To the design office,

We build warehouse trucks in small numbers and sell them through dealers, who deliver, install and service them. They keep asking for a driverless counterbalanced pallet stacker, for plants that want pallets moved to and from the racks at night without any change to the floor. Please design one for us. We plan 150 a year.

It must carry 1,500 kg at a load centre of 500 mm and lift it to 3,000 mm. The pallets are 1,200 by 800 or 1,000 mm, often closed underneath, with openings 100 mm high. Many carry loose cartons, which must not slide off the forks when the truck stops. We want at least 1.3 m/s on the long runs and a full lift within 30 seconds.

The floors are level, dry concrete, indoors. The truck may weigh 3,200 kg and be 1,300 mm wide and 3,400 mm long with its forks, and it has to pass doors 2,800 mm high. The dealers' lorries have an opening of 2,200 mm; parts may come off for the ride. People walk in the same aisles, so ISO 3691-4 applies. Fork arms must be exchangeable to ISO 2328 class 2.

The truck runs on 24 V and should work for 6 hours at an average of 1.2 kW. It then charges itself at existing docks, which give 150 A through two contacts on the truck's left side, 400 and 487 mm above the floor. One mechanic with a hoist must be able to change the battery.

The works cost should stay under 30,000 euros, with no more than 10,000 euros of tooling. We are a plate and welding shop with a small machine shop: the mill travels about 500 mm and the lathe takes pieces up to about 300 mm long.

**Design reasoning**

**What 1,500 kg in front of the wheels asks for**

I measure x forward from the middle of the mast rails. The load wheels stand at x = 40 and the fork face at 235, so the load's centre is 695 mm ahead of the axle: 1,500 kg x 0.695 m = 1,040 kg m. At 2,800 kg, with its centre of mass an estimated 740 mm behind that axle, the truck holds 2,070 kg m against it, about twice the load.

The wheelbase is 1,340 mm. Laden, the rear wheel keeps (2,070 - 1,040) / 1.34 = 770 kg, or 18 % of the total. That figure limits the braking.

**Ballast from plate**

Twelve steel slabs weigh about 1,150 kg. Without them the truck's moment falls to roughly 970 kg m, and a rated pallet tips it. A cast iron block would need a pattern and about 9 % more volume. Flame-cut S235 needs no tooling, fills the space round the drive and under the battery, and goes in by hoist piece by piece. The permitted length lets me use lever arm instead of more mass.

**Three wheels, one driven**

Two driven load wheels with a swivelling rear wheel would brake on the heavy axle, but they need two motors, gearboxes and controllers. The cost aim decides for one steered and driven wheel at the rear. Three wheels also stand on any floor without springs.

- **Traction:** rolling at 2 % takes 4,300 x 9.81 x 0.02 x 0.125 m = 105 N m. The 3 kW motor on a 25:1 gearbox gives 235 N m, and 1.5 m/s.
- **Steering:** unladen, the wheel carries 1,550 kg. Turning it on the spot takes about 0.6 x 15.2 kN x 20 mm = 182 N m. The servo gives 72 x 80/18 x 0.95 = 304 N m.
- **Load wheels:** each carries (4,300 - 770) / 2 = 1,765 kg on a tyre rated for 2,200 kg.

The drive hangs in a crossed roller bearing under a 30 mm deck. The deck is bolted in, so no weld pulls its seats. One milling set-up cuts the bearing's recess and the steering motor's bore, which fixes the gear centres at 196 mm.

**A mast that fits the lorry**

A single-stage mast would have to reach the carriage's upper roller at 3,330 mm, far above the lorry's opening. Three stages would add weight and cost for height I don't need. Two stages, with chains that move the carriage twice as far as the inner mast, stand 1,940 mm high when down.

Two rams outside the rails leave the middle free for chains and cables. With an estimated 188 kg of carriage and 189 kg of inner mast they lift 2 x (1,500 + 188) + 189 = 3,565 kg, or 35 kN. On two 40 mm rods that is 13.9 MPa; the pump gives 19. A rod standing 1,585 mm out of its gland at its stop buckles at about 100 kN, and the relief valve stops at 26 kN per rod.

The carriage's rollers are 310 mm apart. The overhanging load makes about 11.6 kN m, so each of the four takes 11.6 / 0.31 / 2 = 19 kN. The roller bearings hold 45 kN, but the S355 rail sees roughly 700 MPa of contact pressure. The bevel weld round each stub sees 19 kN x 21 mm / (π/4 x 50² x 7) = 29 MPa.

**Leaning back so that cartons stay put**

Driving forks first, the brake has 0.6 x 18 % = 0.11 g of grip at best, and an estimated 0.09 g once weight has moved forward. With the mast 6 degrees back, gravity pulls the load toward the fork face with 0.105 g. Rolling resistance adds up to 0.02 g to the braking, so the two about cancel, and friction has only some 0.005 g left to hold.

The mast hangs on trunnions at 890 mm, and one cylinder pushes its foot 740 mm lower. Leaning 2 degrees forward at full height, it needs about 15.5 kN m, or 21 kN. The 50 mm bore gives 29 kN at 15 MPa. Pivoted at the foot instead, the load would pull on the rod side, where the same cylinder gives only 18.8 kN. Spherical bearings in the trunnions take up welding errors.

**Forks and carriage**

The forks are bought forgings, 100 x 40 x 1,070 mm, on bars 407 mm high to class 2. A full bar of 660 mm is too long for the mill, so each is welded on in two lengths.

**Seeing the way, and people**

The floor may not change, so a lidar on a post reads the surroundings. It looks out at about 2,500 mm, over a mast that stands at 2,080 mm with the load at travel height. Two scanners and a contact edge guard the rear. A third scanner stands low between the load wheels and scans about 100 mm above the floor, under a pallet whose underside rides at 230 mm.

Once the forks pass about 1,150 mm, the head of the upright mast stands before the lidar and hides about 40 degrees ahead. The low scanner then looks out freely under the load, so the navigation computer reads its distances too. They travel in the leads that already run through the terminal box.

Mast switches allow full speed only with the forks between 300 and 450 mm; otherwise the truck creeps at 0.3 m/s. Forks first, it is held to 0.8 m/s and, once the brake acts, stops in 0.8² / (2 x 0.88) = 0.36 m.

**Current, cables and oil**

Six hours at 1.2 kW is 7.2 kWh; a 24 V, 350 Ah battery holds 8.4. Two contactors in series cut all drives. The charging contacts have their own contactor, so they are dead outside the dock.

The carriage's cables run in a second groove of the chain sheaves, with sprung tensioners. The lift hose hangs in a bow between chassis and mast, which is its slack for the tilt.

**Making 150 a year**

- **Chassis and mast:** cut, bent and welded plate, S235 for the chassis and S355 for most of the mast, its cheeks and the wheel brackets. Rails are sawn from rolled mast channel.
- **Bores in line:** clevises and wheel forks are welded as small units, then reamed or drilled in line before they go on.
- **Covers:** vacuum-formed ABS, 3.5 mm, with draft. Injection moulds would exceed the tooling budget.
- **Rods:** at 1,726 mm they don't fit the lathe. They are sawn, drilled, ground and chromed, and a small turned cone leads each through its seals.
- **Bought:** drive unit, hydraulic pack, bearings, forks, battery and sensors.

**Assembly and service**

Keel, ballast, tilt cylinder and load wheels go into the welded chassis first. Deck, drive, hydraulic pack and power panel follow, then the complete mast, forks and backrest. Battery, bumper, post, covers and control box come last.

The battery slides out of the side hatch on PTFE strips until a catch holds it 480 mm out. Its lifting eyes are then centred 55 mm outside the side plate, and the catch is swung aside once the hoist has the weight. For the lorry, the covers come off, the leads through the post are unplugged, and six screws release it.

**Check against the brief**

- **1,500 kg at 500 mm:** met by calculation; stability to be tested.
- **Lift 3,000 mm:** met, 3,000 over the forks with the mast upright.
- **Full lift in 30 s:** met; 3.7 L at 9 L/min takes 25 s.
- **Pallets:** met for entry, with 40 mm forks in 100 mm openings. A pallet taken along its 1,200 mm side has its centre at 600 mm, beyond the rated 500, so its permitted load is lower: 1,500 x 695 / 795 = 1,310 kg for the same moment about the load wheels, still to be tested.
- **1.3 m/s:** met at 1.5 with the drive leading; missed forks first, at 0.8. That is the price of one braked wheel. The route program, which isn't in the model yet, must therefore turn the truck ahead of each long run so that the drive leads; this costs time, and whether the aisles have room for it is to be tested, once the buyer has given their width.
- **Cartons:** met by calculation for straight stops with the mast back; to be tested with the mast upright, where friction must hold them.
- **Mass:** met, 2,800 kg of 3,200.
- **Width and length:** met, 1,110 mm of 1,300 over the contact edge and about 3,030 mm of 3,400 with the forks tilted back.
- **Doors:** met, 2,519 mm under 2,800.
- **Lorry:** met, about 1,950 mm at most without the post, under 2,200.
- **ISO 3691-4:** not shown. Lowered forks hide the low scanner's field, which is then muted while the truck creeps. That hazard and the performance levels of the safety functions must be worked out before release; then to be tested.
- **Fork arms:** met, class 2.
- **24 V, 6 hours:** met on the average draw with a new battery; to be tested in work. Once it has lost 14 % of its capacity it falls short, so a larger one or a limit for its replacement must be settled.
- **Dock:** met, contacts at 400 and 487 mm, rated 150 A.
- **Battery change:** to be tested with one mechanic.
- **Cost and tooling:** not costed; parts, hours and forming tools must be priced against the 30,000 and 10,000 euros. Plate ballast, one drive, formed covers and bought units serve them.

Weak spots: the rails will wear under the rollers, as S355 starts to yield in line contact at about 355 / 0.6 = 590 MPa. Before release the rollers must be spread, on a taller mast within the lorry's limit, or the rails be of harder steel. Once the mast rises past the lidar it hides part of the view ahead. There the low scanner sees only what stands on the floor, not a beam or a load above it; whether the truck keeps its place well enough by that is to be tested. A sensor that looks ahead past a raised load must be added.

design.py (build123d, millimetres) builds the pieces and their assembly, and ends with product, the parts list, where each made piece names the folder of its shop programs. Its other words: bodies: what moves as one, the first standing still; joins: how the copies of a body hold; joints: a tree, each at 0 in the pose drawn; stops: copies that meet at the end of a range; loops: pins that close a linkage; couples: gears, screws, belts and cables; rolls: how it runs on the floor; cables: drawn only; order: each copy with the way it comes from, and how far; show: about six seconds of the product at work; along: threaded on before the wire is fixed; carries: the load of its use; yearly: how many are made in a year; spec: the ratings, loads, sizes and flows of such a product; drives: what moves each axis; tools: tool points with their payload. Part 1 of 6:

FILE: design.py
"""Driverless counterbalanced pallet stacker, 1.5 t, 3,000 lift. x runs to the fork tips from the middle of the mast rails; the right side is -y."""
import math
from functools import cache

from build123d import *

X, Y, Z = Vector(1, 0, 0), Vector(0, 1, 0), Vector(0, 0, 1)
SIDES = (-1, 1)
PITCH = {3: 0.5, 4: 0.7, 5: 0.8, 6: 1, 8: 1.25, 10: 1.5, 12: 1.75, 16: 2, 20: 2.5}
CLEAR = {3: 3.4, 4: 4.5, 5: 5.5, 6: 6.6, 8: 9, 10: 11, 12: 13.5, 16: 17.5, 20: 22}
WELD_HOLE = {4: 6, 5: 7, 8: 10.5}  # for the collars of DIN 929 weld nuts
PORT_D, PORT_PITCH = 16.7, 1.337  # G3/8
PANEL_D, PANEL_HOLE = 22, 22.5  # IEC 60947 push buttons and lamps

# Chassis
BASE_Z, BASE_T, BASE_FRONT = 65, 20, -240
BASE_TOP = BASE_Z + BASE_T
HALF, SIDE_T = 425, 8
INSIDE = HALF - SIDE_T
REAR_X, CORNER_R = -1526.5, 175
SKIRT_TOP, SKIRT_END, TONGUE_TOP, TONGUE_HALF = 298, -1300, 345, 238
SIDE_REAR, SIDE_TOE = -1342, 38  # the toe rounds off the cover's lower corner
SIDE_OUTLINE = [(SIDE_REAR - SIDE_TOE, BASE_TOP), (-640, BASE_TOP), (-664, 620, 2500), (-712, 994, 55), (-1000, 1050, 1200), (-1282, 1072, 65), (-1322, 760, 2000), (SIDE_REAR, SKIRT_TOP, SIDE_TOE - 2), (SIDE_REAR - SIDE_TOE, SKIRT_TOP)]
WALL_X, WALL_LEAN, WALL_TOP = -650, 4.5, 990
HATCH_X, HATCH_Z, HATCH_GAP = (-1082, -798), (385, 888), 2
HATCH_SCREWS = [(x, z) for x in (HATCH_X[0] + 12, HATCH_X[1] - 12) for z in (430, 845)]
HATCH_STOP_T, HATCH_STOP_TOP, HATCH_HOOK_T, HATCH_BARB = 6, HATCH_Z[1] - 20, 4, 3
PULL_AT, PULL_W, PULL_H = (-938, 822), 85, 112
CHARGE_AT, CHARGE_W, CHARGE_H, CHARGE_T, CONTACT_Z = (-915, 452), 165, 200, 15, (35, -52)
POLE_D, POLE_L, PALM_T, CABLE_LUG_D, CABLE_LUG_L = 18, 12, 3, 12, 36  # each contact's pole stands through the side plate
CHARGE_WAYS, CHARGE_WAY_D = [(385, 487), (385, 440)], 20  # glands in the bulkhead
LEG_T, LEG_TOP, LEG_REAR, LEG_FRONT, LEG_STEP = 20, 200, -1322, -110, -745
LEG_BAR_W, LEG_BAR_H, LEG_BAR_REAR = 60, 110, -638
CHEEK_Y, CHEEK_T, CHEEK_FRONT, CHEEK_TOP, CHEEK_BOLTS = 345, 20, -58, 935, 42
CHEEK_OUTLINE = [(-378, BASE_TOP), (CHEEK_FRONT - 20, BASE_TOP), (CHEEK_FRONT, CHEEK_TOP, 4), (-210, CHEEK_TOP, 20), (-210, 830, 60), (-260, 745, 60), (-260, 205, 50), (-378, 205)]
CHEEK_RIB_X, CHEEK_RIB_Z, CHEEK_RIB_W, CHEEK_RIB_T = -240, (230, 555), 30, 10
RATING_AT, RATING_W, RATING_H, RATING_T = (-140, 770), 90, 70, 1
CROSS_X, CROSS_T, CROSS_TOP, WINDOW_HALF, WINDOW_TOP = -253, 12, 735, 245, 535
BULKHEAD_X, BULKHEAD_T, SHOULDER_Z, SHELF_Z, SHELF_REAR, SHELF_HALF = -1110, 10, 835, 930, -1260, 160
RIB_W, RIB_Y, RIB_L = 30, 130, 530
RIB_X = BULKHEAD_X + BULKHEAD_T + RIB_W / 2
WEB_Y, WEB_T, WEB_REAR, WEB_BOLTS = 227, 25, -1460, (-1410, -1375, -1225, -1135)

# Ballast
SLAB_T, SLAB_X, SLAB_HALF, SLAB_COUNT = 100, (-1095, -740), 404, 3
SLAB_STUDS = [(-772, s * y) for y in (150, 350) for s in SIDES]
SLAB_TOP = BASE_TOP + SLAB_COUNT * SLAB_T
TRIM_X, TRIM_COUNT = (-808, -736), 3
TRIM_TOP = SLAB_TOP + TRIM_COUNT * SLAB_T
CRESCENT_X, CRESCENT_Y, CRESCENT_T, CRESCENT_BOLTS = (-1505, -1120), (70, 217), 200, [(-1450, 180), (-1155, 180)]
BAY_X, BAY_Y, BAY_BOLTS, BAY_SCREWS = (-632, -268), (90, 338), (-560, -340), (-600, -300)
BAY_MID = sum(BAY_Y) / 2
POCKET_X, POCKET_Y, POCKET_T, POCKET_TOP, POCKET_BOLTS = (-1400, -1125), 295, 100, 390, (-1340, -1180)
POCKET_MID = POCKET_Y + POCKET_T / 2
PAD_D, PAD_H = 70, 40
TREAD_T = 3

# Hose clamps to DIN 3015-3 and grommets
HOSE_Y, CLAMP_AXIS, WALL_CLAMP, CROSS_CLAMP = (56, 76), 13.5, 340, 640
HOSE_PITCH = HOSE_Y[1] - HOSE_Y[0]
WALL_CLAMPS = [(k * sum(HOSE_Y) / 2, WALL_CLAMP) for k in (-1, 0, 1)]
CROSS_CLAMPS = [(y, CROSS_CLAMP) for y in (0, 50)]
SKIRT_WAY_D, BUSH_D, LIP_T = 20, 11, 2

# Load wheels
WHEEL_R, WHEEL_W, WHEEL_X, WHEEL_Y, HUB_D, HUB_LIP = 110, 80, 40, 450, 170, 3
BEARING_BORE, BEARING_OD, BEARING_W = 45, 100, 25  # 6309
BRACKET_T, BRACKET_GAP, BRACKET_REAR, BRACKET_Z, BRACKET_ROOF = 20, 90, -80, (55, 225), 20
SPACER_D, SPACER_W, CAP_GAP = 55, 6, 2  # the axle clamps the bearings to the inner bracket only, so the brackets' gap is free
BEARING_STEP = 14  # from the wheel's middle to each bearing
CAP_D, CAP_T, AXLE_THREAD, FINE_PITCH, AXLE_NUT_H = 95, 8, 40, 1.5, 9
BRACKET_OUT = BRACKET_GAP / 2 + BRACKET_T
AXLE_COLLAR, AXLE_PLAY, SUPPORT_T = 50, 0.1, 3
SPANNER_HOLE, SPANNER_R, PULLER_THREAD = 8.2, 34, 12

# Drive and steering
DRIVE_X, DRIVE_R, DRIVE_W, WELL_D = -1300, 125, 80, 370
WHEEL_BOLT_R, WHEEL_WEB = 42, (10, 25)
DECK_Z, DECK_T, DECK_REAR, DECK_HALF, DECK_HOLE = 372, 30, -1495, WEB_Y + WEB_T, 210
SEAT_DEEP, RELIEF_D, RELIEF_DEEP = 3, 240, 5  # a recess centres the bearing's outer ring; a deeper one clears its inner ring and seal
DECK_TOP = DECK_Z + DECK_T
SLEW_BORE, SLEW_OD, SLEW_W, SLEW_TRACK, SLEW_INNER_R, SLEW_OUTER_R, SLEW_HOLES, SLEW_SINK = 160, 295, 35, 227.5, 92, 135, 12, 11
SLEW_TOP = DECK_Z + SEAT_DEEP
SLEW_Z = SLEW_TOP - SLEW_W
MODULE, RING_TEETH, PINION_TEETH, BACKLASH = 4, 80, 18, 0.2
RING_H, RING_FACE, RING_SPIGOT, PINION_H = 30, 27, 5, 32
RING_Z = SLEW_Z - RING_H
STEER_Y = MODULE * (RING_TEETH + PINION_TEETH) / 2
STEER_SHAFT, STEER_NOSE, STEER_HOLES, KEY_W, KEY_TOP = 22, 80, 42, 6, 13.8  # DIN 6885 key
PINION_ADDENDUM = 3.8  # the tips are turned down, so the pinion passes the motor's seat in the deck
NECK_D, NECK_TOP, LAYSHAFT_Y, STAGE = 150, 410, 87, 5
MOTOR_D, MOTOR_H, MOTOR_SHAFT, MOTOR_BOLT_R, MOTOR_BOLT_SEAT = 170, 230, 25, 65, 185
BRAKE_D, BRAKE_H, BRAKE_SCREW_R, ENCODER_H, ENCODER_EARS = 148, 55, 66, 36, 38
BUFFER_R, BUFFER_ANGLE = 132, 104

# Mast
RAIL_D, RAIL_W, RAIL_T = 120, 55, 16
RAIL_REAR = -RAIL_D / 2
OUTER_Y, OUTER_Z, INNER_Y, INNER_Z = 300, (60, 1890), 240, (90, 1970)
LIFT_DOWN, FULL_LIFT = 50, 1425  # of the inner mast; the forks go twice as far
LIFT_UP = FULL_LIFT + 15  # the rams' own stop lies beyond the full lift, so that the end switch acts between the two
PIVOT = (-115, 890)
TILT_BACK, TILT_FORWARD = 6, 2
TRUNNION_D, BALL_OD, BALL_D, BALL_W, BALL_RING_W = 40, 62, 53, 28, 22  # GE 40 spherical plain bearing, ISO 12240-1
TRUNNION_HUB, TRUNNION_FLANGE, TRUNNION_SCREW_R, LUG_T = 84, 80, 31, 25
FOOT_T, FOOT_HALF, TIE_HALF, TIE_CLEAR = 30, 366, 338, -87
LOWER_TIE_Z, LOWER_TIE_T, LOWER_TIE_REAR = 975, 20, -172
UPPER_TIE_Z, UPPER_TIE_T, UPPER_TIE_REAR = 1598, 25, -170
LOWER_TIE_TOP, UPPER_TIE_TOP = LOWER_TIE_Z + LOWER_TIE_T, UPPER_TIE_Z + UPPER_TIE_T
GUSSET_T, GUSSET_TOP, GUSSET_REAR, GUSSET_BACK_W = 12, 1845, -145, 50
INNER_TIE_T, INNER_TIE_H, INNER_TIE_Z, INNER_TIE_HALF = 20, 90, (230, 1125), INNER_Y - 20
CROWN_T, CROWN_HALF, CROWN_REAR, CROWN_FRONT, CROWN_BAR_T, CROWN_BAR_H, CROWN_R = 20, 372, -160, 30, 10, 68, 30
ROLLER_D, ROLLER_BORE, ROLLER_W, STUB_COLLAR, STUB_L = 87.7, 35, 32, 5, 41  # 19 kN a roller at rated load press the rail with 720 MPa
STUB_SEAT, STUB_BEVEL = 50, 8  # the bevel round each stub is welded full and capped by a fillet of 3: a throat of 7, in which a rated pallet gives 30 MPa
STUB_ROOM = OUTER_Y - RAIL_T - INNER_Y
MAST_ROLLERS, CARRIAGE_ROLLERS = (145, 430), (170, 480)  # the rollers come in oversizes, which set their play in the rails
ROLLER_X = [s * (RAIL_D - 2 * RAIL_T - ROLLER_D) / 2 for s in SIDES]  # the lower roller of a pair runs on the rear flange, the upper one on the front flange; the welding jig sets the stubs
SHEAVE_AT, SHEAVE_Y, SHEAVE_R, SHEAVE_W, SHEAVE_BUSH, SHEAVE_BUSH_L, HANGER_T = (-65, 1840), 118, 60, 46, 28, 40, 12
CHAIN_D, CHAIN_Y, LEAD_D, LEAD_Y = 14, SHEAVE_Y + 8, 8, SHEAVE_Y - 14
KEEPER_W, KEEPER_T, KEEPER_R = 80, 10, SHEAVE_R + CHAIN_D / 2 + 3
CHAIN_REAR, CHAIN_FRONT = SHEAVE_AT[0] - SHEAVE_R, SHEAVE_AT[0] + SHEAVE_R
ANCHOR_HEAD, ANCHOR_L, ADJUSTER_L, ADJUSTER_OUT = 40, 64, 150, 75  # less its lock nut, the adjuster takes up 60, or 3% of the chain
PIN_D, PIN_GRIP, PIN_HEAD, PIN_SCREW = 25, 72, 52, 19.5
PIN_CLIP = PIN_GRIP + 4  # a welded clevis of rolled plates (EN 10029 class A) comes out up to 3 too wide
TILT_Z, TILT_REAR, TILT_FRONT, TILT_LUG_T, TILT_CLOSED, TILT_STROKE, TILT_BORE, TILT_ROD = 150, -540, -135, 20, 378, 105, 50, 30
TILT_LENGTH = TILT_FRONT - TILT_REAR
BRIDGE_W, BRIDGE_H = 50, 20

# Lift rams
RAM_X, RAM_Y, ROD_D, BARREL_D, BARREL_WALL = -15, 338, 40, 60, 5
RAM_BORE = BARREL_D - 2 * BARREL_WALL
RAM_SEAT = OUTER_Z[0] + FOOT_T
RAM_FOOT_H, RAM_PLUG, RAM_SPIGOT = 37, 8, 25
PISTON_H, PISTON_LAND, PISTON_NECK = 40, 11, 14  # the land is narrower than the port, so it never shuts it
ROD_GROUND, ROD_SPIGOT, ROD_PILOT, ROD_THREAD_L = ROD_D - 0.08, 25, 8, 42  # 40 f7 with its chrome
ROD_EDGE, ROD_LEAD, ROD_SLOPE = 0.4, 5, math.tan(math.radians(20))
STOP_TUBE_D, STOP_TUBE_WALL, STOP_TUBE_L = 48.3, 3.6, 95
PISTON_Z = RAM_SEAT + RAM_FOOT_H + RAM_PLUG + LIFT_DOWN
ROD_Z = PISTON_Z + PISTON_H + PISTON_NECK
GLAND_Z = PISTON_Z + PISTON_H + STOP_TUBE_L + LIFT_UP
HEAD_D, HEAD_LAP, HEAD_LAND, GLAND_NOSE, GLAND_THREAD, GLAND_IN, GLAND_FLANGE = 70, 10, 11, 56, 60, 53, 12
BLEED_Z = -6
ROD_BUSH, ROD_BUSH_L = 44, 20
ROD_SEAL, WIPER, O_RING = (50, 32, 8), (48, 58, 5), (51.2, 9, 4)  # grooves: diameter, height, width; the first to ISO 5597, the second to ISO 6195 type A
ROD_SEAL_H, WIPER_H, WIPER_MOUTH = 7, 8, 45.5
RAM_PORT_Z, BOSS_D, BOSS_H = 340, 25, 20
CLAMP_SCREWS, CLAMP_H = 39, 36
PIPE_D, PIPE_WALL, PIPE_R, PIPE_Y, PIPE_X, PIPE_Z, PIPE_START, PIPE_END = 12, 1.5, 36, 400, -150, 1010, 358, 20
WIRE_AT, DRUM_R, TONGUE_W = (-22, -70), 20, 50  # with the mast tilted back, tongue and encoder stay behind the scanner's field
ENCODER_AT = (WIRE_AT[0] - DRUM_R, WIRE_AT[1])
SWITCH_X, SWITCH_LOW, SWITCH_D, SWITCH_PITCH, SWITCH_L, SWITCH_GAP, CAM_T, CAM_L = -72, 1670, 12, 1, 70, 3, 8, 210  # M12 x 1 barrels to IEC 60947-5-2
CLEAR_LIFT, SLOW_LIFT, END_LIFT = 75, 150, FULL_LIFT + 5  # the right cam covers both its switches only with the forks between 300 and 450; the left one meets its own just over the full lift
SWITCH_HIGH, SWITCH_END = SWITCH_LOW + CAM_L + CLEAR_LIFT - SLOW_LIFT, INNER_Y + SWITCH_GAP + SWITCH_L
SWITCHES, SWITCH_WAYS = [(-1, SWITCH_HIGH), (1, SWITCH_HIGH), (-1, SWITCH_LOW)], [(-86, -320), (-86, 320), (-128, -322)]  # side and height; where each lead passes the upper tie

# Carriage to ISO 2328 class 2
FORK_L, FORK_W, FORK_T, FORK_Y, FORK_Z, FORK_BACK, FORK_TIP_T, FORK_TAPER = 1070, 100, 40, 225, 110, 195, 18, 520
FORK_TIP = FORK_BACK + FORK_T + FORK_L
FORK_NOSE_W, FORK_NOSE_L, FORK_PLAY, NOTCH_PITCH = 50, 100, 0.8, 40
TIP_SENSOR_D, TIP_SENSOR_L, FORK_WAY_D = 8, 30, 6
BAR_T, BAR_H, BAR_HALF, BAR_SPAN = 22, 100, 330, 407
BAR_LIP, BAR_FLANK, NOTCH_W, NOTCH_DEEP, FORK_GATE = 16, 20, 16, 13, 95  # the lip's tip, the angle of its rear flank, the latch notches, and the gap in the lower bar by which a fork comes off
FLANK_SLOPE, LOWER_BAR_L = math.tan(math.radians(BAR_FLANK)), BAR_HALF - FORK_GATE / 2
NOTCHES = sorted(FORK_Y - BAR_HALF / 2 - NOTCH_PITCH * k for k in range(4))  # from the middle of each half of the upper bar
BAR_LOW = FORK_Z + 76
BAR_TOP, BAR_BACK = BAR_LOW + BAR_SPAN, FORK_BACK - BAR_T
HOOK_W, HOOK_T, HOOK_LIP, LATCH_THREAD, LATCH_PIN, LATCH_IN = 80, 27, 13, 20, NOTCH_W - 0.5, 10
BEAM_T, BEAM_H, BEAM_Z = 30, 90, (259, 520)
BEAM_BACK = BAR_BACK - BEAM_T
ARM_Y, ARM_T, ARM_LAP = 160, 20, 15  # the arm laps past each beam, for a seam of 8 all round
YOKE_W, YOKE_T, YOKE_Z = 50, 30, 280
REST_HALF, REST_TOP, REST_MID, REST_T, REST_W, REST_KNEE = 410, 1015, 745, 8, 60, (565, 650)
SLAT_W, SLAT_T, SLAT_L, SLAT_PITCH, SLAT_COUNT = 25, 6, 325, 135, 6  # they end 30 over a pulled fork latch
CARRIER_T, CARRIER_HALF, CAMERA_Z, CARRIAGE_BOX_Z = 5, 60, 390, 455

# The fork-side scanner stands on the chassis between the load wheels, and looks under a load carried at travel height
FORK_SCANNER_X, KEEL_T, KEEL_HALF, KEEL_LIP, KEEL_BLOCK_T, KEEL_BOLTS = 78, 10, 35, 42, 20, [(-315, 0), (-260, 0)]
KEEL_TOP, KEEL_REAR = BASE_Z - KEEL_BLOCK_T, KEEL_BOLTS[0][0] - 20
CLIP_X, CLIP_Y, CLIP_R, CLIP_T, CLIP_SCREW = (-200, -40), -15, 4, 1, (0, 12)  # two clips keep its lead down under the mast's foot
TRAVEL_LIFT = 90  # a pallet's underside is then 230 over the floor

# Covers
COVER_WALL, COVER_HALF, COVER_FOOT, COVER_TOP, COVER_KNEE = 3.5, 416, 300, 1120, 750
COVER_REAR = REAR_X - COVER_WALL
COVER_LEAN, COVER_BELLY_R, COVER_DRAFT, SIDE_DRAFT, SHOULDER_R = 22, 1400, 2, 1.2, 45
SEAM_X, SEAM_GAP = -1190, 2
SCOOP_X, SCOOP_SLOPE, SCOOP_HALF, SCOOP_R, BLEND_R = -1275, 24, 175, 60, 25
HOOD_FOOT, HOOD_NOSE, HOOD_CREST, HOOD_R = 950, 1040, -1000, 600
NOTCH_FRONT, NOTCH_HALF, NOTCH_R = -1066, 100, 7
COVER_SCREW_Y, COVER_SCREW_X, HOOD_SCREW_X, TAIL_SCREW, NOSE_SCREW = 340, -1215, -1172, (212, 325), (290, 970)
HOOD_STOP = (-1150, 265)
STAY_T, STAY_W, WASHER_T = 6, 40, 1.6

# Bumper
BUMPER_T, BUMPER_HALF, BUMPER_REAR, BUMPER_FRONT, BUMPER_R, BUMPER_GAP = 6, 528, -1612, -755, 110, 6
BUMPER_TOP = BASE_TOP + BUMPER_T
BUMPER_BOLTS = [(x, s * y) for x, y in ((-1562, 178), (-1362, 470), (-790, 480)) for s in SIDES]
MOUNT_D, MOUNT_H = 48, 20
RIM_T, RIM_H, EDGE_T = 5, 36, 22
SCANNER_OUT, SCANNER_W, SCANNER_BASE, SCANNER_H, SCANNER_HOLES, SCANNER_LEAD_Z = 250, 60, 45, 85, 20, 115
GUARD_T, GUARD_W, GUARD_H, GUARD_BACK = 6, 90, 105, -SCANNER_W / 2 - 8
CANOPY_T, CANOPY_FRONT, CANOPY_HALF = 4, 56, 100

# Post, head and control box
POST_X, POST_T, POST_FOOT_T, POST_TOP = SEAM_X, 4, 15, 2374
POST_Z = SHELF_Z + POST_FOOT_T
POST_HALF, POST_FRONT = (100, 62), (-1066, -1105)  # at its foot and at its top
POST_BOLTS = [(x, s * RIB_Y) for x in (-1240, -1140, RIB_X) for s in SIDES]
SHELF_WAY, POST_WAY, POST_WAY_D = -1166, -1150, 60
HEAD_REAR, HEAD_FRONT, HEAD_KNEE, HEAD_HALF, HEAD_TOP, HEAD_NOSE, HEAD_R, HEAD_FLOOR_T, LID_T = -1260, -940, -1050, 178, 2473, 2410, 22, 6, 3
HEAD_Z = POST_TOP + HEAD_FLOOR_T
HEAD_PILLARS = [(x, s * 140) for x in (-1222, -1075) for s in SIDES]
LIDAR_X, LIDAR_D, LIDAR_H, LIDAR_SCREW_R = -1138, 90, 46, 32
LAMP_AT, MARKER_AT, EYE_AT = (-1112, 2420), (-1145, 140), (55, 2422)
SHEET_T = 2
BOX_REAR, BOX_HALF, BOX_Z, BOX_RETURN, DOOR_EDGE, DOOR_FLANGE = -1362, 291, (1163, 1537), 45, -258, 44
DOOR_X = BOX_REAR - SHEET_T
BOX_SCREWS = [(s * 55, z) for z in (1205, 1495) for s in SIDES]
BOX_WAY_Z, BOX_WAY_D, CHASSIS_T = 1275, 56, 6
CHASSIS_X = POST_X - SHEET_T - CHASSIS_T
SCREEN_AT, SCREEN_W, SCREEN_H = (10, 1408), 160, 112
READER_AT, SPEAKER_AT, SPEAKER_D, PENDANT_AT, AERIAL_AT = (200, 1385), (-1258, 1352), 80, (-1252, 1325), (-1230, -250)
BUTTONS = [(100 - 72 * k, 1284) for k in range(4)]
KEY_AT, RESET_AT, STOP_AT = (85, 1213), (0, 1213), (-120, 1213)
HINGE_T, HINGE_Z, HINGE_SCREWS, LOCK_X, LOCK_Z = 8, (1222, 1465), (-274, -236), -1336, (1215, 1500)
LOCK_D, LOCK_H = 30, 4
PENDANT_WAY = (-1325, -60)
BOARD_AT, BOARD_W, BOARD_H, BOARD_T, BOARD_LIFT = (0, 1395), 120, 90, 1.6, 10
BOARD_HOLES = [(u * (BOARD_W / 2 - 5), v * (BOARD_H / 2 - 5)) for u in SIDES for v in SIDES]

# Power
BATTERY_X, BATTERY_W, BATTERY_L, BATTERY_H, BATTERY_FEET, BATTERY_SOLE, TRAY_T, TRAY_HALF = -940, 200, 700, 450, 370, 236, 4, 125
SLIDE_X, SLIDE_W, SLIDE_T, SLIDE_SINK = 97, 30, 8, 1.5
SLIDE_Y, SLIDE_SCREWS = (-BATTERY_FEET - 25, BATTERY_L / 2 - 10), (-375, -30, 315)
BATTERY_Z = SLAB_TOP + TRAY_T + SLIDE_T
BATTERY_SCREWS = [(BATTERY_X + u * 60, s * BATTERY_FEET) for s in SIDES for u in SIDES]  # the near two hold battery and tray, the far two only the tray
BATTERY_FOOT_T, BATTERY_TONGUE, BATTERY_EYE, BATTERY_STOP = 6, 40, 90, 67
BATTERY_OUT = 480
TRAY_RAIL_W, TRAY_RAIL_T, TRAY_RAIL_Y, TRAY_RAIL_PLAY, TRAY_RAIL_RAMP = 16, 10, (-365, 35), 1.5, 60
CATCH_AT, CATCH_T, CATCH_L, CATCH_PAD_T, CATCH_PIVOT = (BATTERY_X + BATTERY_STOP, 926), 5, 64, 10, 8
PACK_AT, PACK_BOLTS, PACK_BLOCK, PACK_MOTOR_D = (-1215, -310, 700), 35, 38, 130
ISOLATOR_AT, ISOLATOR_H, ISOLATOR_SCREWS = (HOOD_STOP[0], -HOOD_STOP[1], 1100), 85, [(0, s * 28) for s in SIDES]
KNOB_Z, KNOB_HOLE = 20, 46  # the hood lifts off over the knob
PANEL_X, PANEL_T, PANEL_HALF, PANEL_TOP, PANEL_BOLTS = -1435, 8, 262, 715, [(-1470, s * 240) for s in SIDES]
DEVICES = {  # middle (y, z), then width, height and depth
    "Traction controller": ((-90, 500), 180, 140, 62), "Steering controller": ((150, 460), 120, 70, 45), "DC converter": ((150, 560), 120, 60, 42),
    "Main fuse": ((180, 665), 70, 44, 40), "Steering fuse": ((45, 520), 30, 44, 40), "Main contactor": ((50, 665), 50, 64, 58), "Second contactor": ((-40, 665), 50, 64, 58),
    "Pump controller": ((-175, 655), 120, 90, 55),
    "Computer": ((185, 1400), 130, 170, 58), "Safety controller": ((-170, 1450), 110, 90, 70), "Network switch": ((-170, 1250), 110, 80, 42),
    "Terminal box": ((215, 770), 170, 70, 50), "Safety module": ((0, 620), 130, 70, 45), "Charging contactor": ((350, 600), 50, 64, 58), "Charging fuse": ((350, 705), 40, 60, 40)}
ON_PANEL, IN_BOX, ON_BULKHEAD = list(DEVICES)[:8], list(DEVICES)[8:11], list(DEVICES)[11:]
EAR, EAR_T = 7, 3  # the lugs of boxed devices


# ---------------------------------------------------------------- drawing aids
def outline(*corners, on=Plane.XY):
    """A closed sketch through corners (u, v) or (u, v, radius)."""
    with BuildSketch() as sketch:
        with BuildLine():
            Polyline(*[c[:2] for c in corners], close=True)
        make_face()
        for u, v, radius in (c for c in corners if len(c) > 2 and c[2]):
            fillet(sketch.vertices().sort_by_distance((u, v, 0))[0], radius)
    face = sketch.face()
    return on * (face if face.normal_at().Z > 0 else -face)


def oblong(u0, u1, v0, v1, radius=0, on=Plane.XY):
    return outline((u0, v0, radius), (u1, v0, radius), (u1, v1, radius), (u0, v1, radius), on=on)


def both(*corners, across="v"):
    """The corners of one half, then those of the mirrored half."""
    su, sv = (1, -1) if across == "v" else (-1, 1)
    return [*corners, *[(su * c[0], sv * c[1], *c[2:]) for c in reversed(corners)]]


def strip(thickness, *corners, on=Plane.XY):
    """The section of a bent strip. Its one face runs through corners (u, v) or (u, v, inner radius); the metal lies to the left."""
    points = [Vector(*c[:2]) for c in corners]
    ways = [(b - a).normalized() for a, b in zip(points, points[1:])]
    near, far = [], []
    for corner, point, come, go in zip(corners, points, [ways[0], *ways], [*ways, ways[-1]]):
        mitre = Vector(-come.Y - go.Y, come.X + go.X) * (thickness / (1 + come.dot(go)))
        radii = (corner[2], corner[2] + thickness) if len(corner) > 2 else (0, 0)
        to_left = come.cross(go).Z > 0
        near.append((point.X, point.Y, radii[to_left]))
        far.append((point.X + mitre.X, point.Y + mitre.Y, radii[not to_left]))
    return outline(*near, *reversed(far), on=on)


def cut(sketch, depth=2000):
    """Cuts the sketch out of the part, to both sides of its plane."""
    extrude(sketch, amount=depth, both=True, mode=Mode.SUBTRACT)


def holes(d, points, on=Plane.XY, reach=200):
    """Round holes through the part, to both sides of the plane. A hole at a thread's major diameter is tapped."""
    with Locations(on), Locations(*points):
        Cylinder(d / 2, 2 * reach, mode=Mode.SUBTRACT)


def turned(*corners):
    """The half section of a round piece through corners (diameter, z) or (diameter, z, chamfer)."""
    points, out = [Vector(c[0] / 2, c[1]) for c in corners], []
    for corner, before, point, after in zip(corners, points[-1:] + points, points, points[1:] + points):
        out += [point + (p - point).normalized() * corner[2] for p in (before, after)] if len(corner) > 2 else [point]
    return outline(*[(p.X, p.Y) for p in out], on=Plane.XZ)


def blind(d, depth, points, on):
    """Blind holes that go in against the plane's normal. At a thread's diameter they are tapped, and the core runs three pitches deeper."""
    core, floor = d - PITCH.get(d, 0), -depth - 3 * PITCH.get(d, 0)
    tool = Solid.revolve(turned((0, 1), (d, 1), *([(d, -depth), (core, -depth)] if d in PITCH else []), (core, floor), (0, floor - 0.3 * core)), 360, Axis.Z)
    with Locations(on), Locations(*points):
        add(tool, mode=Mode.SUBTRACT)


def stub_seats(points, on):
    """Holes for roller stubs, bevelled for the weld on the side of the plane's normal."""
    with Locations(on), Locations(*points):
        CounterSinkHole(STUB_SEAT / 2, STUB_SEAT / 2 + STUB_BEVEL, counter_sink_angle=90)


def block(x0, x1, y0, y1, z0, z1, radius=0, mode=Mode.ADD):
    extrude(oblong(x0, x1, y0, y1, radius, on=Plane.XY.offset(z0)), amount=z1 - z0, mode=mode)


def peg(d, start, end, points=((0, 0),), on=Plane.XY, mode=Mode.ADD, flats=0):
    """Cylinders, or prisms of d across their flats, from start to end along the plane's normal."""
    rim = Wire.make_polygon([Vector(d / 2 / math.cos(math.pi / flats), 0).rotate(Axis.Z, 360 * k / flats) for k in range(flats)]) if flats else Wire.make_circle(d / 2)
    with Locations(on.offset(start)), Locations(*points):
        add(Solid.extrude(Face(rim), (0, 0, end - start)), mode=mode)


def circle_of(radius, count, start=0):
    return [(radius * math.cos(a), radius * math.sin(a)) for a in (math.radians(start + 360 * k / count) for k in range(count))]


def square_of(u, v):
    return [(a * u, b * v) for a in SIDES for b in SIDES]


def moved(points, by):
    return [(u + by[0], v + by[1]) for u, v in points]


def side(y):
    """The plane (x, z) at y; it faces -y."""
    return Plane.XZ.offset(-y)


def across(x):
    """The plane (y, z) at x; it faces +x."""
    return Plane.YZ.offset(x)


def level(z, way=1):
    """The plane at height z; (x, y) if it faces up, (x, -y) if down."""
    return Plane((0, 0, z), x_dir=X, z_dir=Z * way)


def teeth(count, addendum=MODULE):
    """The outline of an involute spur gear, 20 degrees, as a hob leaves it; a tooth lies on +x."""
    pitch, angle = MODULE * count / 2, math.radians(20)
    base, tip, root = pitch * math.cos(angle), pitch + addendum, pitch - 1.25 * MODULE
    involute = lambda a: math.tan(a) - a
    half = lambda r: (math.pi * MODULE / 2 - BACKLASH) / 2 / pitch + involute(angle) - involute(math.acos(min(base / r, 1)))
    polar = lambda r, a: (r * math.cos(a), r * math.sin(a))
    blend, step = (0.3 + 2.7 / count) * MODULE, 2 * math.pi / count
    foot = max(base, root + 1.2 * blend)
    flank, toe = half(foot), half(foot) + blend / root
    tooth = [Edge.make_line(*[polar(tip, s * half(tip)) for s in SIDES]), Edge.make_line(polar(root, toe), polar(root, step - toe))]
    for s in SIDES:
        tooth += [Edge.make_three_point_arc(*[polar(r, s * half(r)) for r in (foot, (foot + tip) / 2, tip)]), Edge.make_line(polar(foot, s * flank), polar(root + blend, s * flank)),
                  Edge.make_three_point_arc(polar(root + blend, s * flank), polar(root + 0.3 * blend, s * (flank + 0.3 * blend / root)), polar(root, s * toe))]
    face = Face(Wire([edge.rotate(Axis.Z, 360 * k / count) for k in range(count) for edge in tooth]))
    return face if face.normal_at().Z > 0 else -face


# ---------------------------------------------------------------- chassis
def wall_x(z):
    """The front wall's outer face leans back."""
    return WALL_X - (z - BASE_TOP) * math.tan(math.radians(WALL_LEAN))


WALL_FOOT = BASE_TOP + SIDE_T * math.sin(math.radians(WALL_LEAN))
WALL = Plane((wall_x(WALL_FOOT), 0, WALL_FOOT), x_dir=Y, z_dir=X.rotate(Axis.Y, -WALL_LEAN))
NOSE_SCREWS = [(s * NOSE_SCREW[0], NOSE_SCREW[1] - BASE_TOP) for s in SIDES]
CHARGE_SCREWS = moved(square_of(45, CHARGE_H / 2 + 18), CHARGE_AT)
TRUNNION_SCREWS = circle_of(TRUNNION_SCREW_R, 4, 45)
BAY_BOLT_POINTS = [(x, s * BAY_MID) for s in SIDES for x in BAY_BOLTS]
CRESCENT_BOLT_POINTS = [(x, s * y) for s in SIDES for x, y in CRESCENT_BOLTS]
TREAD_SCREWS = [(x, s * BAY_MID) for s in SIDES for x in BAY_SCREWS]


def corner(s, out=0, z=0):
    """The plane on the diagonal of a rear corner: its x runs outward from the corner's centre."""
    way = Vector(-1, s).normalized()
    return Plane(Vector(REAR_X + CORNER_R, s * (INSIDE - CORNER_R), z) + way * out, x_dir=way, z_dir=Z)


def ears(name):
    """The two screws of a boxed device, (y, z)."""
    middle, width = DEVICES[name][:2]
    return moved([(s * (width / 2 + EAR), 0) for s in SIDES], middle)


@cache
def make_base_plate():
    ledge, ear = HALF + LEG_T, BUMPER_HALF - 30
    with BuildPart() as plate:
        extrude(outline(*both((BASE_FRONT, CHEEK_Y), (LEG_FRONT, CHEEK_Y), (LEG_FRONT, HALF), (LEG_STEP, HALF), (LEG_STEP, ear, 10), (-835, ear, 10), (-835, ledge), (LEG_REAR - 10, ledge),
                              (LEG_REAR - 10, ear, 10), (-1392, ear, 10), (-1392, HALF), (REAR_X - 5, 300, 60), (REAR_X - 5, 220), (REAR_X - 62, 220, 10))), amount=BASE_T)
        holes(WELL_D, [(DRIVE_X, 0)])
        holes(10, BUMPER_BOLTS)
        holes(20, SLAB_STUDS)
        holes(CLEAR[20], BAY_BOLT_POINTS + CRESCENT_BOLT_POINTS + [(x, s * POCKET_MID) for s in SIDES for x in POCKET_BOLTS])
        holes(CLEAR[10], KEEL_BOLTS)
    return plate.part


@cache
def make_right_side_plate():
    with BuildPart() as plate:
        extrude(outline(*SIDE_OUTLINE), amount=SIDE_T)
        cut(oblong(*HATCH_X, *HATCH_Z, 8))
    return plate.part


@cache
def make_left_side_plate():
    with BuildPart() as plate:
        extrude(outline(*SIDE_OUTLINE), amount=SIDE_T)
        holes(6, CHARGE_SCREWS)
        cut(Pos(CHARGE_AT) * oblong(-CABLE_LUG_L - 20, 20, CONTACT_Z[1] - 20, CONTACT_Z[0] + 20, 15))  # 10 clear of the charging poles and their lugs
    return plate.part


@cache
def make_hatch_stop():
    with BuildPart() as stop:
        block(-20, 10, HATCH_Z[0] + 20, HATCH_STOP_TOP, 0, HATCH_STOP_T)
        holes(6, [(0, z) for _, z in HATCH_SCREWS[:2]])
    return stop.part


@cache
def make_battery_hatch():  # four screws hold it, and its paddle is only a pull
    with BuildPart() as hatch:
        block(HATCH_X[0] + HATCH_GAP, HATCH_X[1] - HATCH_GAP, HATCH_Z[0] + HATCH_GAP, HATCH_Z[1] - HATCH_GAP - HATCH_BARB, 0, SIDE_T, 6)
        cut(Pos(PULL_AT) * oblong(-PULL_W / 2 + 8, PULL_W / 2 - 8, -PULL_H / 2 + 14, PULL_H / 2 - 14, 6))
        holes(4, moved([(0, s * (PULL_H / 2 - 7)) for s in SIDES], PULL_AT))
        with Locations(level(SIDE_T)), Locations(*HATCH_SCREWS):
            CounterSinkHole(CLEAR[6] / 2, 6.72, counter_sink_angle=90)
    return hatch.part


@cache
def make_hatch_hook():  # unscrewed, the hatch hangs on its stops until it is lifted
    throat = HATCH_STOP_T + 1
    with BuildPart() as hook:
        extrude(outline((0, 0), (throat, 0), (throat, -HATCH_BARB), (throat + 7, -HATCH_BARB), (throat + 7, 10, 4), (0, 10)), amount=HATCH_HOOK_T)
    return hook.part


@cache
def make_skirt():
    with BuildPart() as skirt:
        extrude(strip(SIDE_T, *both((SKIRT_END, INSIDE), (REAR_X, INSIDE, CORNER_R - SIDE_T)), on=level(BASE_TOP)), amount=TONGUE_TOP - BASE_TOP)
        for s in SIDES:  # a tongue stands up for the cover's screws
            cut(oblong(s * TONGUE_HALF, s * 600, SKIRT_TOP, 400, on=Plane.YZ))
            holes(SKIRT_WAY_D, [(0, 0)], Plane(corner(s, CORNER_R, SCANNER_LEAD_Z).origin, z_dir=corner(s).x_dir), 20)
        holes(6, [(s * TAIL_SCREW[0], TAIL_SCREW[1]) for s in SIDES], across(REAR_X), 20)
    return skirt.part


@cache
def make_front_wall():
    shoulder, top = HOOD_FOOT - BASE_TOP - 5, WALL_TOP - BASE_TOP
    with BuildPart() as wall:
        extrude(outline(*both((BAY_Y[0], 0), (INSIDE, 0), (INSIDE, shoulder), (340, shoulder), (340, top), across="u"), (-BAY_Y[0], 95, 15), (BAY_Y[0], 95, 15)), amount=SIDE_T)
        holes(6, NOSE_SCREWS + WALL_CLAMPS)
    return wall.part


def post_way(on=Plane.XY):
    """The cables go up the post through this."""
    return oblong(SHELF_WAY - 18, SHELF_WAY + 18, -70, 70, 12, on=on)


@cache
def make_bulkhead():
    face = BULKHEAD_X + BULKHEAD_T
    with BuildPart() as bulkhead:
        extrude(strip(BULKHEAD_T, (face, BASE_TOP), (face, SHELF_Z, 16), (SHELF_REAR, SHELF_Z), on=Plane.XZ), amount=INSIDE, both=True)
        for s in SIDES:
            cut(outline((s * SHELF_HALF, 1000), (s * SHELF_HALF, SHOULDER_Z, 20), (s * 600, SHOULDER_Z), (s * 600, 1000), on=Plane.YZ))
        holes(10, POST_BOLTS[:4], level(SHELF_Z), 20)
        cut(post_way(level(SHELF_Z)), 20)
        holes(CLEAR[10], [(PACK_AT[1] + s * PACK_BOLTS, PACK_AT[2]) for s in SIDES], across(face), 20)
        holes(5, [p for name in ON_BULKHEAD for p in ears(name)], across(face), 20)
        holes(CHARGE_WAY_D, CHARGE_WAYS, across(face), 20)
    return bulkhead.part


@cache
def make_post_rib():  # carries the front of the post's foot down the bulkhead
    with BuildPart() as rib:
        block(-RIB_W / 2, RIB_W / 2, -RIB_W / 2, RIB_W / 2, -RIB_L, 0)
        blind(10, 16, [(0, 0)], Plane.XY)
    return rib.part


@cache
def make_deck_web():
    with BuildPart() as web:
        block(WEB_REAR, BULKHEAD_X, BASE_TOP, DECK_Z, 0, WEB_T)
        cut(oblong(DRIVE_X - 50, DRIVE_X + 50, RING_Z - 20, DECK_TOP, 15))  # clears the steering pinion
        blind(12, 24, [(x, WEB_T / 2) for x in WEB_BOLTS], Plane((0, DECK_Z, WEB_T), x_dir=X, z_dir=Y))
    return web.part


SLEW_OUTER = circle_of(SLEW_OUTER_R, SLEW_HOLES)
SLEW_INNER = circle_of(SLEW_INNER_R, SLEW_HOLES)
STEER_SCREWS = moved(square_of(STEER_HOLES, STEER_HOLES), (0, STEER_Y))
BUFFERS = [circle_of(BUFFER_R, 1, s * BUFFER_ANGLE)[0] for s in SIDES]
DECK_BOLTS = [(x - DRIVE_X, s * (WEB_Y + WEB_T / 2)) for s in SIDES for x in WEB_BOLTS]
SLEW_SEAT, NOSE_SEAT = SLEW_OD + 0.1, STEER_NOSE + 0.08  # cut in one set-up, they set the gears' centres


@cache
def make_drive_deck():  # it is bolted in, so no weld pulls its seats
    with BuildPart() as deck:
        extrude(outline(*both((BULKHEAD_X - 3 - DRIVE_X, DECK_HALF), (DECK_REAR - DRIVE_X, DECK_HALF, 20))), amount=DECK_T)
        holes(DECK_HOLE, [(0, 0)])
        peg(SLEW_SEAT, 0, SEAT_DEEP, mode=Mode.SUBTRACT)
        peg(RELIEF_D, 0, RELIEF_DEEP, mode=Mode.SUBTRACT)
        holes(NOSE_SEAT, [(0, STEER_Y)])
        holes(10, SLEW_OUTER)
        holes(16, BUFFERS)
        holes(8, STEER_SCREWS + moved(PANEL_BOLTS, (-DRIVE_X, 0)))
        holes(CLEAR[12], DECK_BOLTS)
    return deck.part


@cache
def make_leg_plate():
    with BuildPart() as plate:
        extrude(outline((LEG_REAR, BASE_TOP), (LEG_STEP, BASE_TOP), (LEG_STEP, BASE_Z), (LEG_FRONT, BASE_Z), (LEG_FRONT, LEG_TOP), (-860, LEG_TOP, 2500), (LEG_REAR, 272, 12)), amount=LEG_T)
    return plate.part


@cache
def make_leg_bar():
    with BuildPart() as bar:
        block(-LEG_BAR_W / 2, LEG_BAR_W / 2, -LEG_BAR_H / 2, LEG_BAR_H / 2, 0, LEG_FRONT - LEG_BAR_REAR)
    return bar.part


@cache
def make_leg_end():
    with BuildPart() as plate:
        block(CHEEK_Y + CHEEK_T - WHEEL_Y, BRACKET_OUT, *BRACKET_Z, 0, BRACKET_REAR - LEG_FRONT)
    return plate.part


def wheel_bracket(bore):
    with BuildPart() as plate:
        extrude(outline((BRACKET_REAR, BRACKET_Z[0]), (WHEEL_X + 58, BRACKET_Z[0], 55), (WHEEL_X + 58, 140, 45), (BRACKET_ROOF, BRACKET_Z[1]), (BRACKET_REAR, BRACKET_Z[1])), amount=BRACKET_T)
        holes(bore, [(WHEEL_X, WHEEL_R)])
    return plate.part


@cache
def make_wheel_bracket():
    return wheel_bracket(BEARING_BORE)


@cache
def make_outer_wheel_bracket():
    return wheel_bracket(AXLE_COLLAR)


@cache
def make_wheel_roof():
    with BuildPart() as roof:
        block(LEG_FRONT + 6, BRACKET_ROOF - 6, 6 - BRACKET_OUT, BRACKET_OUT - 6, 0, SIDE_T, 6)
    return roof.part


@cache
def make_mast_cheek():
    with BuildPart() as cheek:
        extrude(outline(*CHEEK_OUTLINE), amount=CHEEK_T)
        holes(TRUNNION_D + 0.3, [PIVOT])
        holes(8, moved(TRUNNION_SCREWS, PIVOT))
        blind(10, 18, [(PIVOT[0] + s * CHEEK_BOLTS, CHEEK_T / 2) for s in SIDES], Plane((0, CHEEK_TOP, CHEEK_T), x_dir=X, z_dir=Y))  # for eyes that lift the bare chassis; bolts close them
    return cheek.part


@cache
def make_cheek_rib():
    with BuildPart() as rib:
        block(-CHEEK_RIB_W / 2, CHEEK_RIB_W / 2, -CHEEK_RIB_T / 2, CHEEK_RIB_T / 2, *CHEEK_RIB_Z)
    return rib.part


@cache
def make_rating_plate():
    with BuildPart() as plate:
        block(-RATING_W / 2, RATING_W / 2, -RATING_H / 2, RATING_H / 2, 0, RATING_T, 3)
    return plate.part


@cache
def make_cross_plate():
    with BuildPart() as plate:
        extrude(outline(*both((WINDOW_HALF, WINDOW_TOP, 30), (WINDOW_HALF, BASE_TOP), (CHEEK_Y, BASE_TOP), (CHEEK_Y, CROSS_TOP), across="u")), amount=CROSS_T)
        holes(6, CROSS_CLAMPS)
    return plate.part


def tilt_lug(foot):
    with BuildPart() as lug:
        extrude(outline((-40, foot - TILT_Z), (40, foot - TILT_Z), (30, 30, 28), (-30, 30, 28)), amount=TILT_LUG_T)
        holes(PIN_D, [(0, 0)])
        holes(6, [(0, -PIN_SCREW)])
    return lug.part


@cache
def make_base_lug():
    return tilt_lug(BASE_TOP)


@cache
def make_lug_bridge():  # makes a clevis of two lugs, which is reamed in line before it is welded on
    with BuildPart() as bridge:
        block(-BRIDGE_W / 2, BRIDGE_W / 2, 0, BRIDGE_H, TILT_LUG_T - PIN_GRIP / 2, PIN_GRIP / 2 - TILT_LUG_T)
    return bridge.part


@cache
def make_scanner_keel():  # reaches forward under the mast's foot; its lip guards the scanner
    front = FORK_SCANNER_X + SCANNER_W / 2 + 14
    with BuildPart() as keel:
        extrude(strip(KEEL_T, (front, KEEL_TOP + KEEL_LIP), (front, KEEL_TOP, 12), (KEEL_REAR, KEEL_TOP), on=Plane.XZ), amount=KEEL_HALF, both=True)
        holes(10, KEEL_BOLTS)
        holes(5, moved([(x, CLIP_Y) for x in CLIP_X], CLIP_SCREW))
        with Locations(level(KEEL_TOP - KEEL_T, -1)), Locations(*moved(SCANNER_SCREWS, (FORK_SCANNER_X, 0))):
            CounterSinkHole(CLEAR[5] / 2, SUNK_HEAD[5][0] / 2, counter_sink_angle=90)
    return keel.part


@cache
def make_keel_block():
    with BuildPart() as packing:
        block(KEEL_REAR, BASE_FRONT, -KEEL_HALF, KEEL_HALF, 0, KEEL_BLOCK_T, 3)
        holes(CLEAR[10], KEEL_BOLTS)
    return packing.part


@cache
def make_isolator_bracket():
    x, _, z = ISOLATOR_AT
    with BuildPart() as bracket:
        extrude(strip(STAY_T, (BULKHEAD_X, SHOULDER_Z - 60), (BULKHEAD_X, z + STAY_T, STAY_T), (x - 25, z + STAY_T), on=Plane.XZ), amount=35, both=True)
        cut(oblong(x - 60, x + 10, -10, 10, 8, on=level(z)), 20)
        holes(CLEAR[5], moved(ISOLATOR_SCREWS, (x, 0)), level(z), 20)
    return bracket.part


@cache
def make_cover_stay():
    under = lambda x: cover_top(x) - COVER_WALL
    with BuildPart() as stay:
        extrude(strip(STAY_T, (BULKHEAD_X, SHOULDER_Z - 60), (BULKHEAD_X, under(BULKHEAD_X), STAY_T), (COVER_SCREW_X - 18, under(COVER_SCREW_X - 18)), on=Plane.XZ), amount=STAY_W / 2, both=True)
        for x in (COVER_SCREW_X, HOOD_SCREW_X):
            holes(6, [(0, 0)], on_cover(x, 0), 20)
    return stay.part

# ---------------------------------------------------------------- ballast
@cache
def make_ballast_slab():
    with BuildPart() as slab:
        block(*SLAB_X, -SLAB_HALF, SLAB_HALF, 0, SLAB_T, 25)
        holes(CLEAR[20], SLAB_STUDS)
        for s in SIDES:  # it is lowered past the post's ribs
            cut(Pos(RIB_X, s * RIB_Y) * oblong(-RIB_W, RIB_W / 2 + 8, -RIB_W, RIB_W, 10))
        blind(10, 20, BATTERY_SCREWS, level(SLAB_T))  # for the battery, or for lifting eyes
    return slab.part


@cache
def make_trim_ballast():
    with BuildPart() as slab:
        block(*TRIM_X, -SLAB_HALF, SLAB_HALF, 0, SLAB_T, 10)
        holes(CLEAR[20], SLAB_STUDS)
    return slab.part


@cache
def make_well_ballast():  # stands beside the drive wheel; it is tapped on both faces, so that it fits either side and takes lifting eyes
    with BuildPart() as slab:
        block(*CRESCENT_X, *CRESCENT_Y, 0, CRESCENT_T)
        holes(WELL_D - 10, [(DRIVE_X, 0)], reach=2 * CRESCENT_T)
        blind(20, 36, CRESCENT_BOLTS, level(CRESCENT_T))
        blind(20, 36, [(x, -y) for x, y in CRESCENT_BOLTS], level(0, -1))
    return slab.part


@cache
def make_bay_ballast():
    with BuildPart() as slab:
        block(*BAY_X, BAY_Y[0] - BAY_MID, BAY_Y[1] - BAY_MID, 0, SLAB_T, 20)
        for s in SIDES:  # room to draw the tilt cylinder's pin
            cut(Pos(TILT_REAR, s * (BAY_MID - BAY_Y[0])) * oblong(-40, 40, -40, 40, 15))
        blind(20, 36, [(x, 0) for x in BAY_BOLTS], level(0, -1))
        blind(6, 14, [(x, 0) for x in BAY_SCREWS], level(SLAB_T))
    return slab.part


@cache
def make_rear_ballast():
    with BuildPart() as slab:
        block(*POCKET_X, BASE_TOP, POCKET_TOP, 0, POCKET_T, 20)
        blind(20, 36, [(x, POCKET_T / 2) for x in POCKET_BOLTS], side(BASE_TOP))
    return slab.part


@cache
def make_tip_pad():
    with BuildPart() as pad:
        revolve(turned((CLEAR[20], 0), (PAD_D, 0, 1), (PAD_D, PAD_H, 6), (34, PAD_H, 1), (34, PAD_H - 24), (CLEAR[20], PAD_H - 24)), axis=Axis.Z)
    return pad.part


@cache
def make_tread_plate():
    with BuildPart() as plate:
        block(BAY_X[0] - 8, CROSS_X - 8, -BAY_Y[1], BAY_Y[1], 0, TREAD_T, 10)
        holes(CLEAR[6], TREAD_SCREWS)
    return plate.part


@cache
def make_battery_tray():
    with BuildPart() as tray:
        extrude(strip(TRAY_T, *both((-TRAY_HALF, 36), (-TRAY_HALF, 0, 4), across="u"), on=Plane.XZ), amount=BATTERY_FEET + 25, both=True)
        holes(CLEAR[10], moved(BATTERY_SCREWS, (-BATTERY_X, 0)))
        holes(5, [(s * SLIDE_X, y) for s in SIDES for y in SLIDE_SCREWS])
    return tray.part


@cache
def make_tray_end():  # stops the battery over its screw holes, and holds its tongue down
    half, slot, roof = TRAY_HALF - TRAY_T, BATTERY_TONGUE + 0.5, SLIDE_T + BATTERY_FOOT_T + 0.5
    with BuildPart() as end:
        extrude(outline(*both((slot, roof), (slot, 0), (half - 5, 0), (half, 5), (half, 32), across="u")), amount=6)
    return end.part


@cache
def make_tray_rail():  # holds the battery's sole down while it hangs out of the hatch; the ramp leads it in, and the seam lies on top
    start, end = TRAY_RAIL_Y
    with BuildPart() as bar:
        extrude(outline((0, start + TRAY_RAIL_T * math.tan(math.radians(TRAY_RAIL_RAMP))), (0, end), (-TRAY_RAIL_T, end), (-TRAY_RAIL_T, start), on=Plane.YZ), amount=TRAY_RAIL_W / 2, both=True)
    return bar.part


@cache
def make_slide_strip():
    with BuildPart() as slide:
        block(-SLIDE_W / 2, SLIDE_W / 2, -SLIDE_T, 0, *SLIDE_Y)
        with Locations(side(-SLIDE_T)), Locations(*[(0, y) for y in SLIDE_SCREWS]):
            CounterSinkHole(CLEAR[5] / 2, SUNK_HEAD[5][0] / 2 + SLIDE_SINK, counter_sink_angle=90)
    return slide.part


@cache
def make_battery_catch():  # hangs before the battery's stop lug; a finger swings it aside once the hoist has the weight
    with BuildPart() as catch:
        block(-12, 12, -CATCH_L, 12, 0, CATCH_T, 8)
        holes(CATCH_PIVOT + 0.3, [(0, 0)])
    return catch.part


@cache
def make_catch_pad():
    with BuildPart() as pad:
        block(-20, 20, -34, 14, 0, CATCH_PAD_T, 3)
        holes(6, [(0, 0)])
    return pad.part


@cache
def make_power_panel():
    with BuildPart() as panel:
        extrude(strip(PANEL_T, (DECK_REAR + 2, DECK_TOP), (PANEL_X + PANEL_T, DECK_TOP, 12), (PANEL_X + PANEL_T, PANEL_TOP), on=Plane.XZ), amount=PANEL_HALF, both=True)
        holes(CLEAR[8], PANEL_BOLTS, level(DECK_TOP), 10)
        holes(5, [p for name in ON_PANEL for p in ears(name)], across(PANEL_X), 10)
    return panel.part


# ---------------------------------------------------------------- bumper
def round_bumper(out, thickness):
    """The section of a band that lies out from the bumper plate's edge."""
    return strip(thickness, *both((BUMPER_FRONT, BUMPER_HALF + out + thickness), (BUMPER_REAR - out - thickness, BUMPER_HALF + out + thickness, BUMPER_R + out)))


SCANNER_SCREWS = [(0, s * SCANNER_HOLES) for s in SIDES]
CANOPY_SCREWS = moved(square_of(18, 22), (8, 0))


@cache
def make_bumper_plate():
    leg, skirt = HALF + LEG_T + BUMPER_GAP, HALF + BUMPER_GAP - 2
    with BuildPart() as plate:
        extrude(outline(*both((BUMPER_REAR, BUMPER_HALF, BUMPER_R), (BUMPER_FRONT, BUMPER_HALF), (BUMPER_FRONT, leg), (LEG_REAR - BUMPER_GAP, leg), (LEG_REAR - BUMPER_GAP, skirt), (REAR_X - BUMPER_GAP, skirt, CORNER_R + BUMPER_GAP))), amount=BUMPER_T)
        holes(CLEAR[10], BUMPER_BOLTS)
        for s in SIDES:
            holes(CLEAR[5], SCANNER_SCREWS, corner(s, SCANNER_OUT))
    return plate.part


@cache
def make_bumper_rim():
    with BuildPart() as rim:
        extrude(round_bumper(0, RIM_T), amount=RIM_H)
    return rim.part


@cache
def make_bumper_boss():
    with BuildPart() as boss:
        revolve(turned((CLEAR[10], 0), (MOUNT_D, 0, 1), (MOUNT_D, MOUNT_H, 4), (CLEAR[10], MOUNT_H)), axis=Axis.Z)
    return boss.part


@cache
def make_scanner_guard():
    back = GUARD_BACK
    with BuildPart() as guard:
        extrude(strip(GUARD_T, (back, 0), (back, GUARD_H - GUARD_T, GUARD_T), (48, GUARD_H - GUARD_T), on=Plane.XZ), amount=GUARD_W / 2, both=True)
        extrude(outline(*both((-60, GUARD_W / 2), (48, GUARD_W / 2, 30))), amount=GUARD_H, mode=Mode.INTERSECT)
        holes(SKIRT_WAY_D, [(0, SCANNER_LEAD_Z - BUMPER_TOP)], across(back), 10)
        holes(5, CANOPY_SCREWS)
    return guard.part


@cache
def make_scanner_canopy():  # reaches back to the skirt, over the scanner's lead
    with BuildPart() as canopy:
        extrude(outline(*both((CANOPY_FRONT, GUARD_W / 2, 20), (-80, CANOPY_HALF, 10), (-120, CANOPY_HALF))), amount=CANOPY_T)
        holes(2 * (CORNER_R + BUMPER_GAP), [(-SCANNER_OUT, 0)])
        holes(CLEAR[5], CANOPY_SCREWS)
    return canopy.part
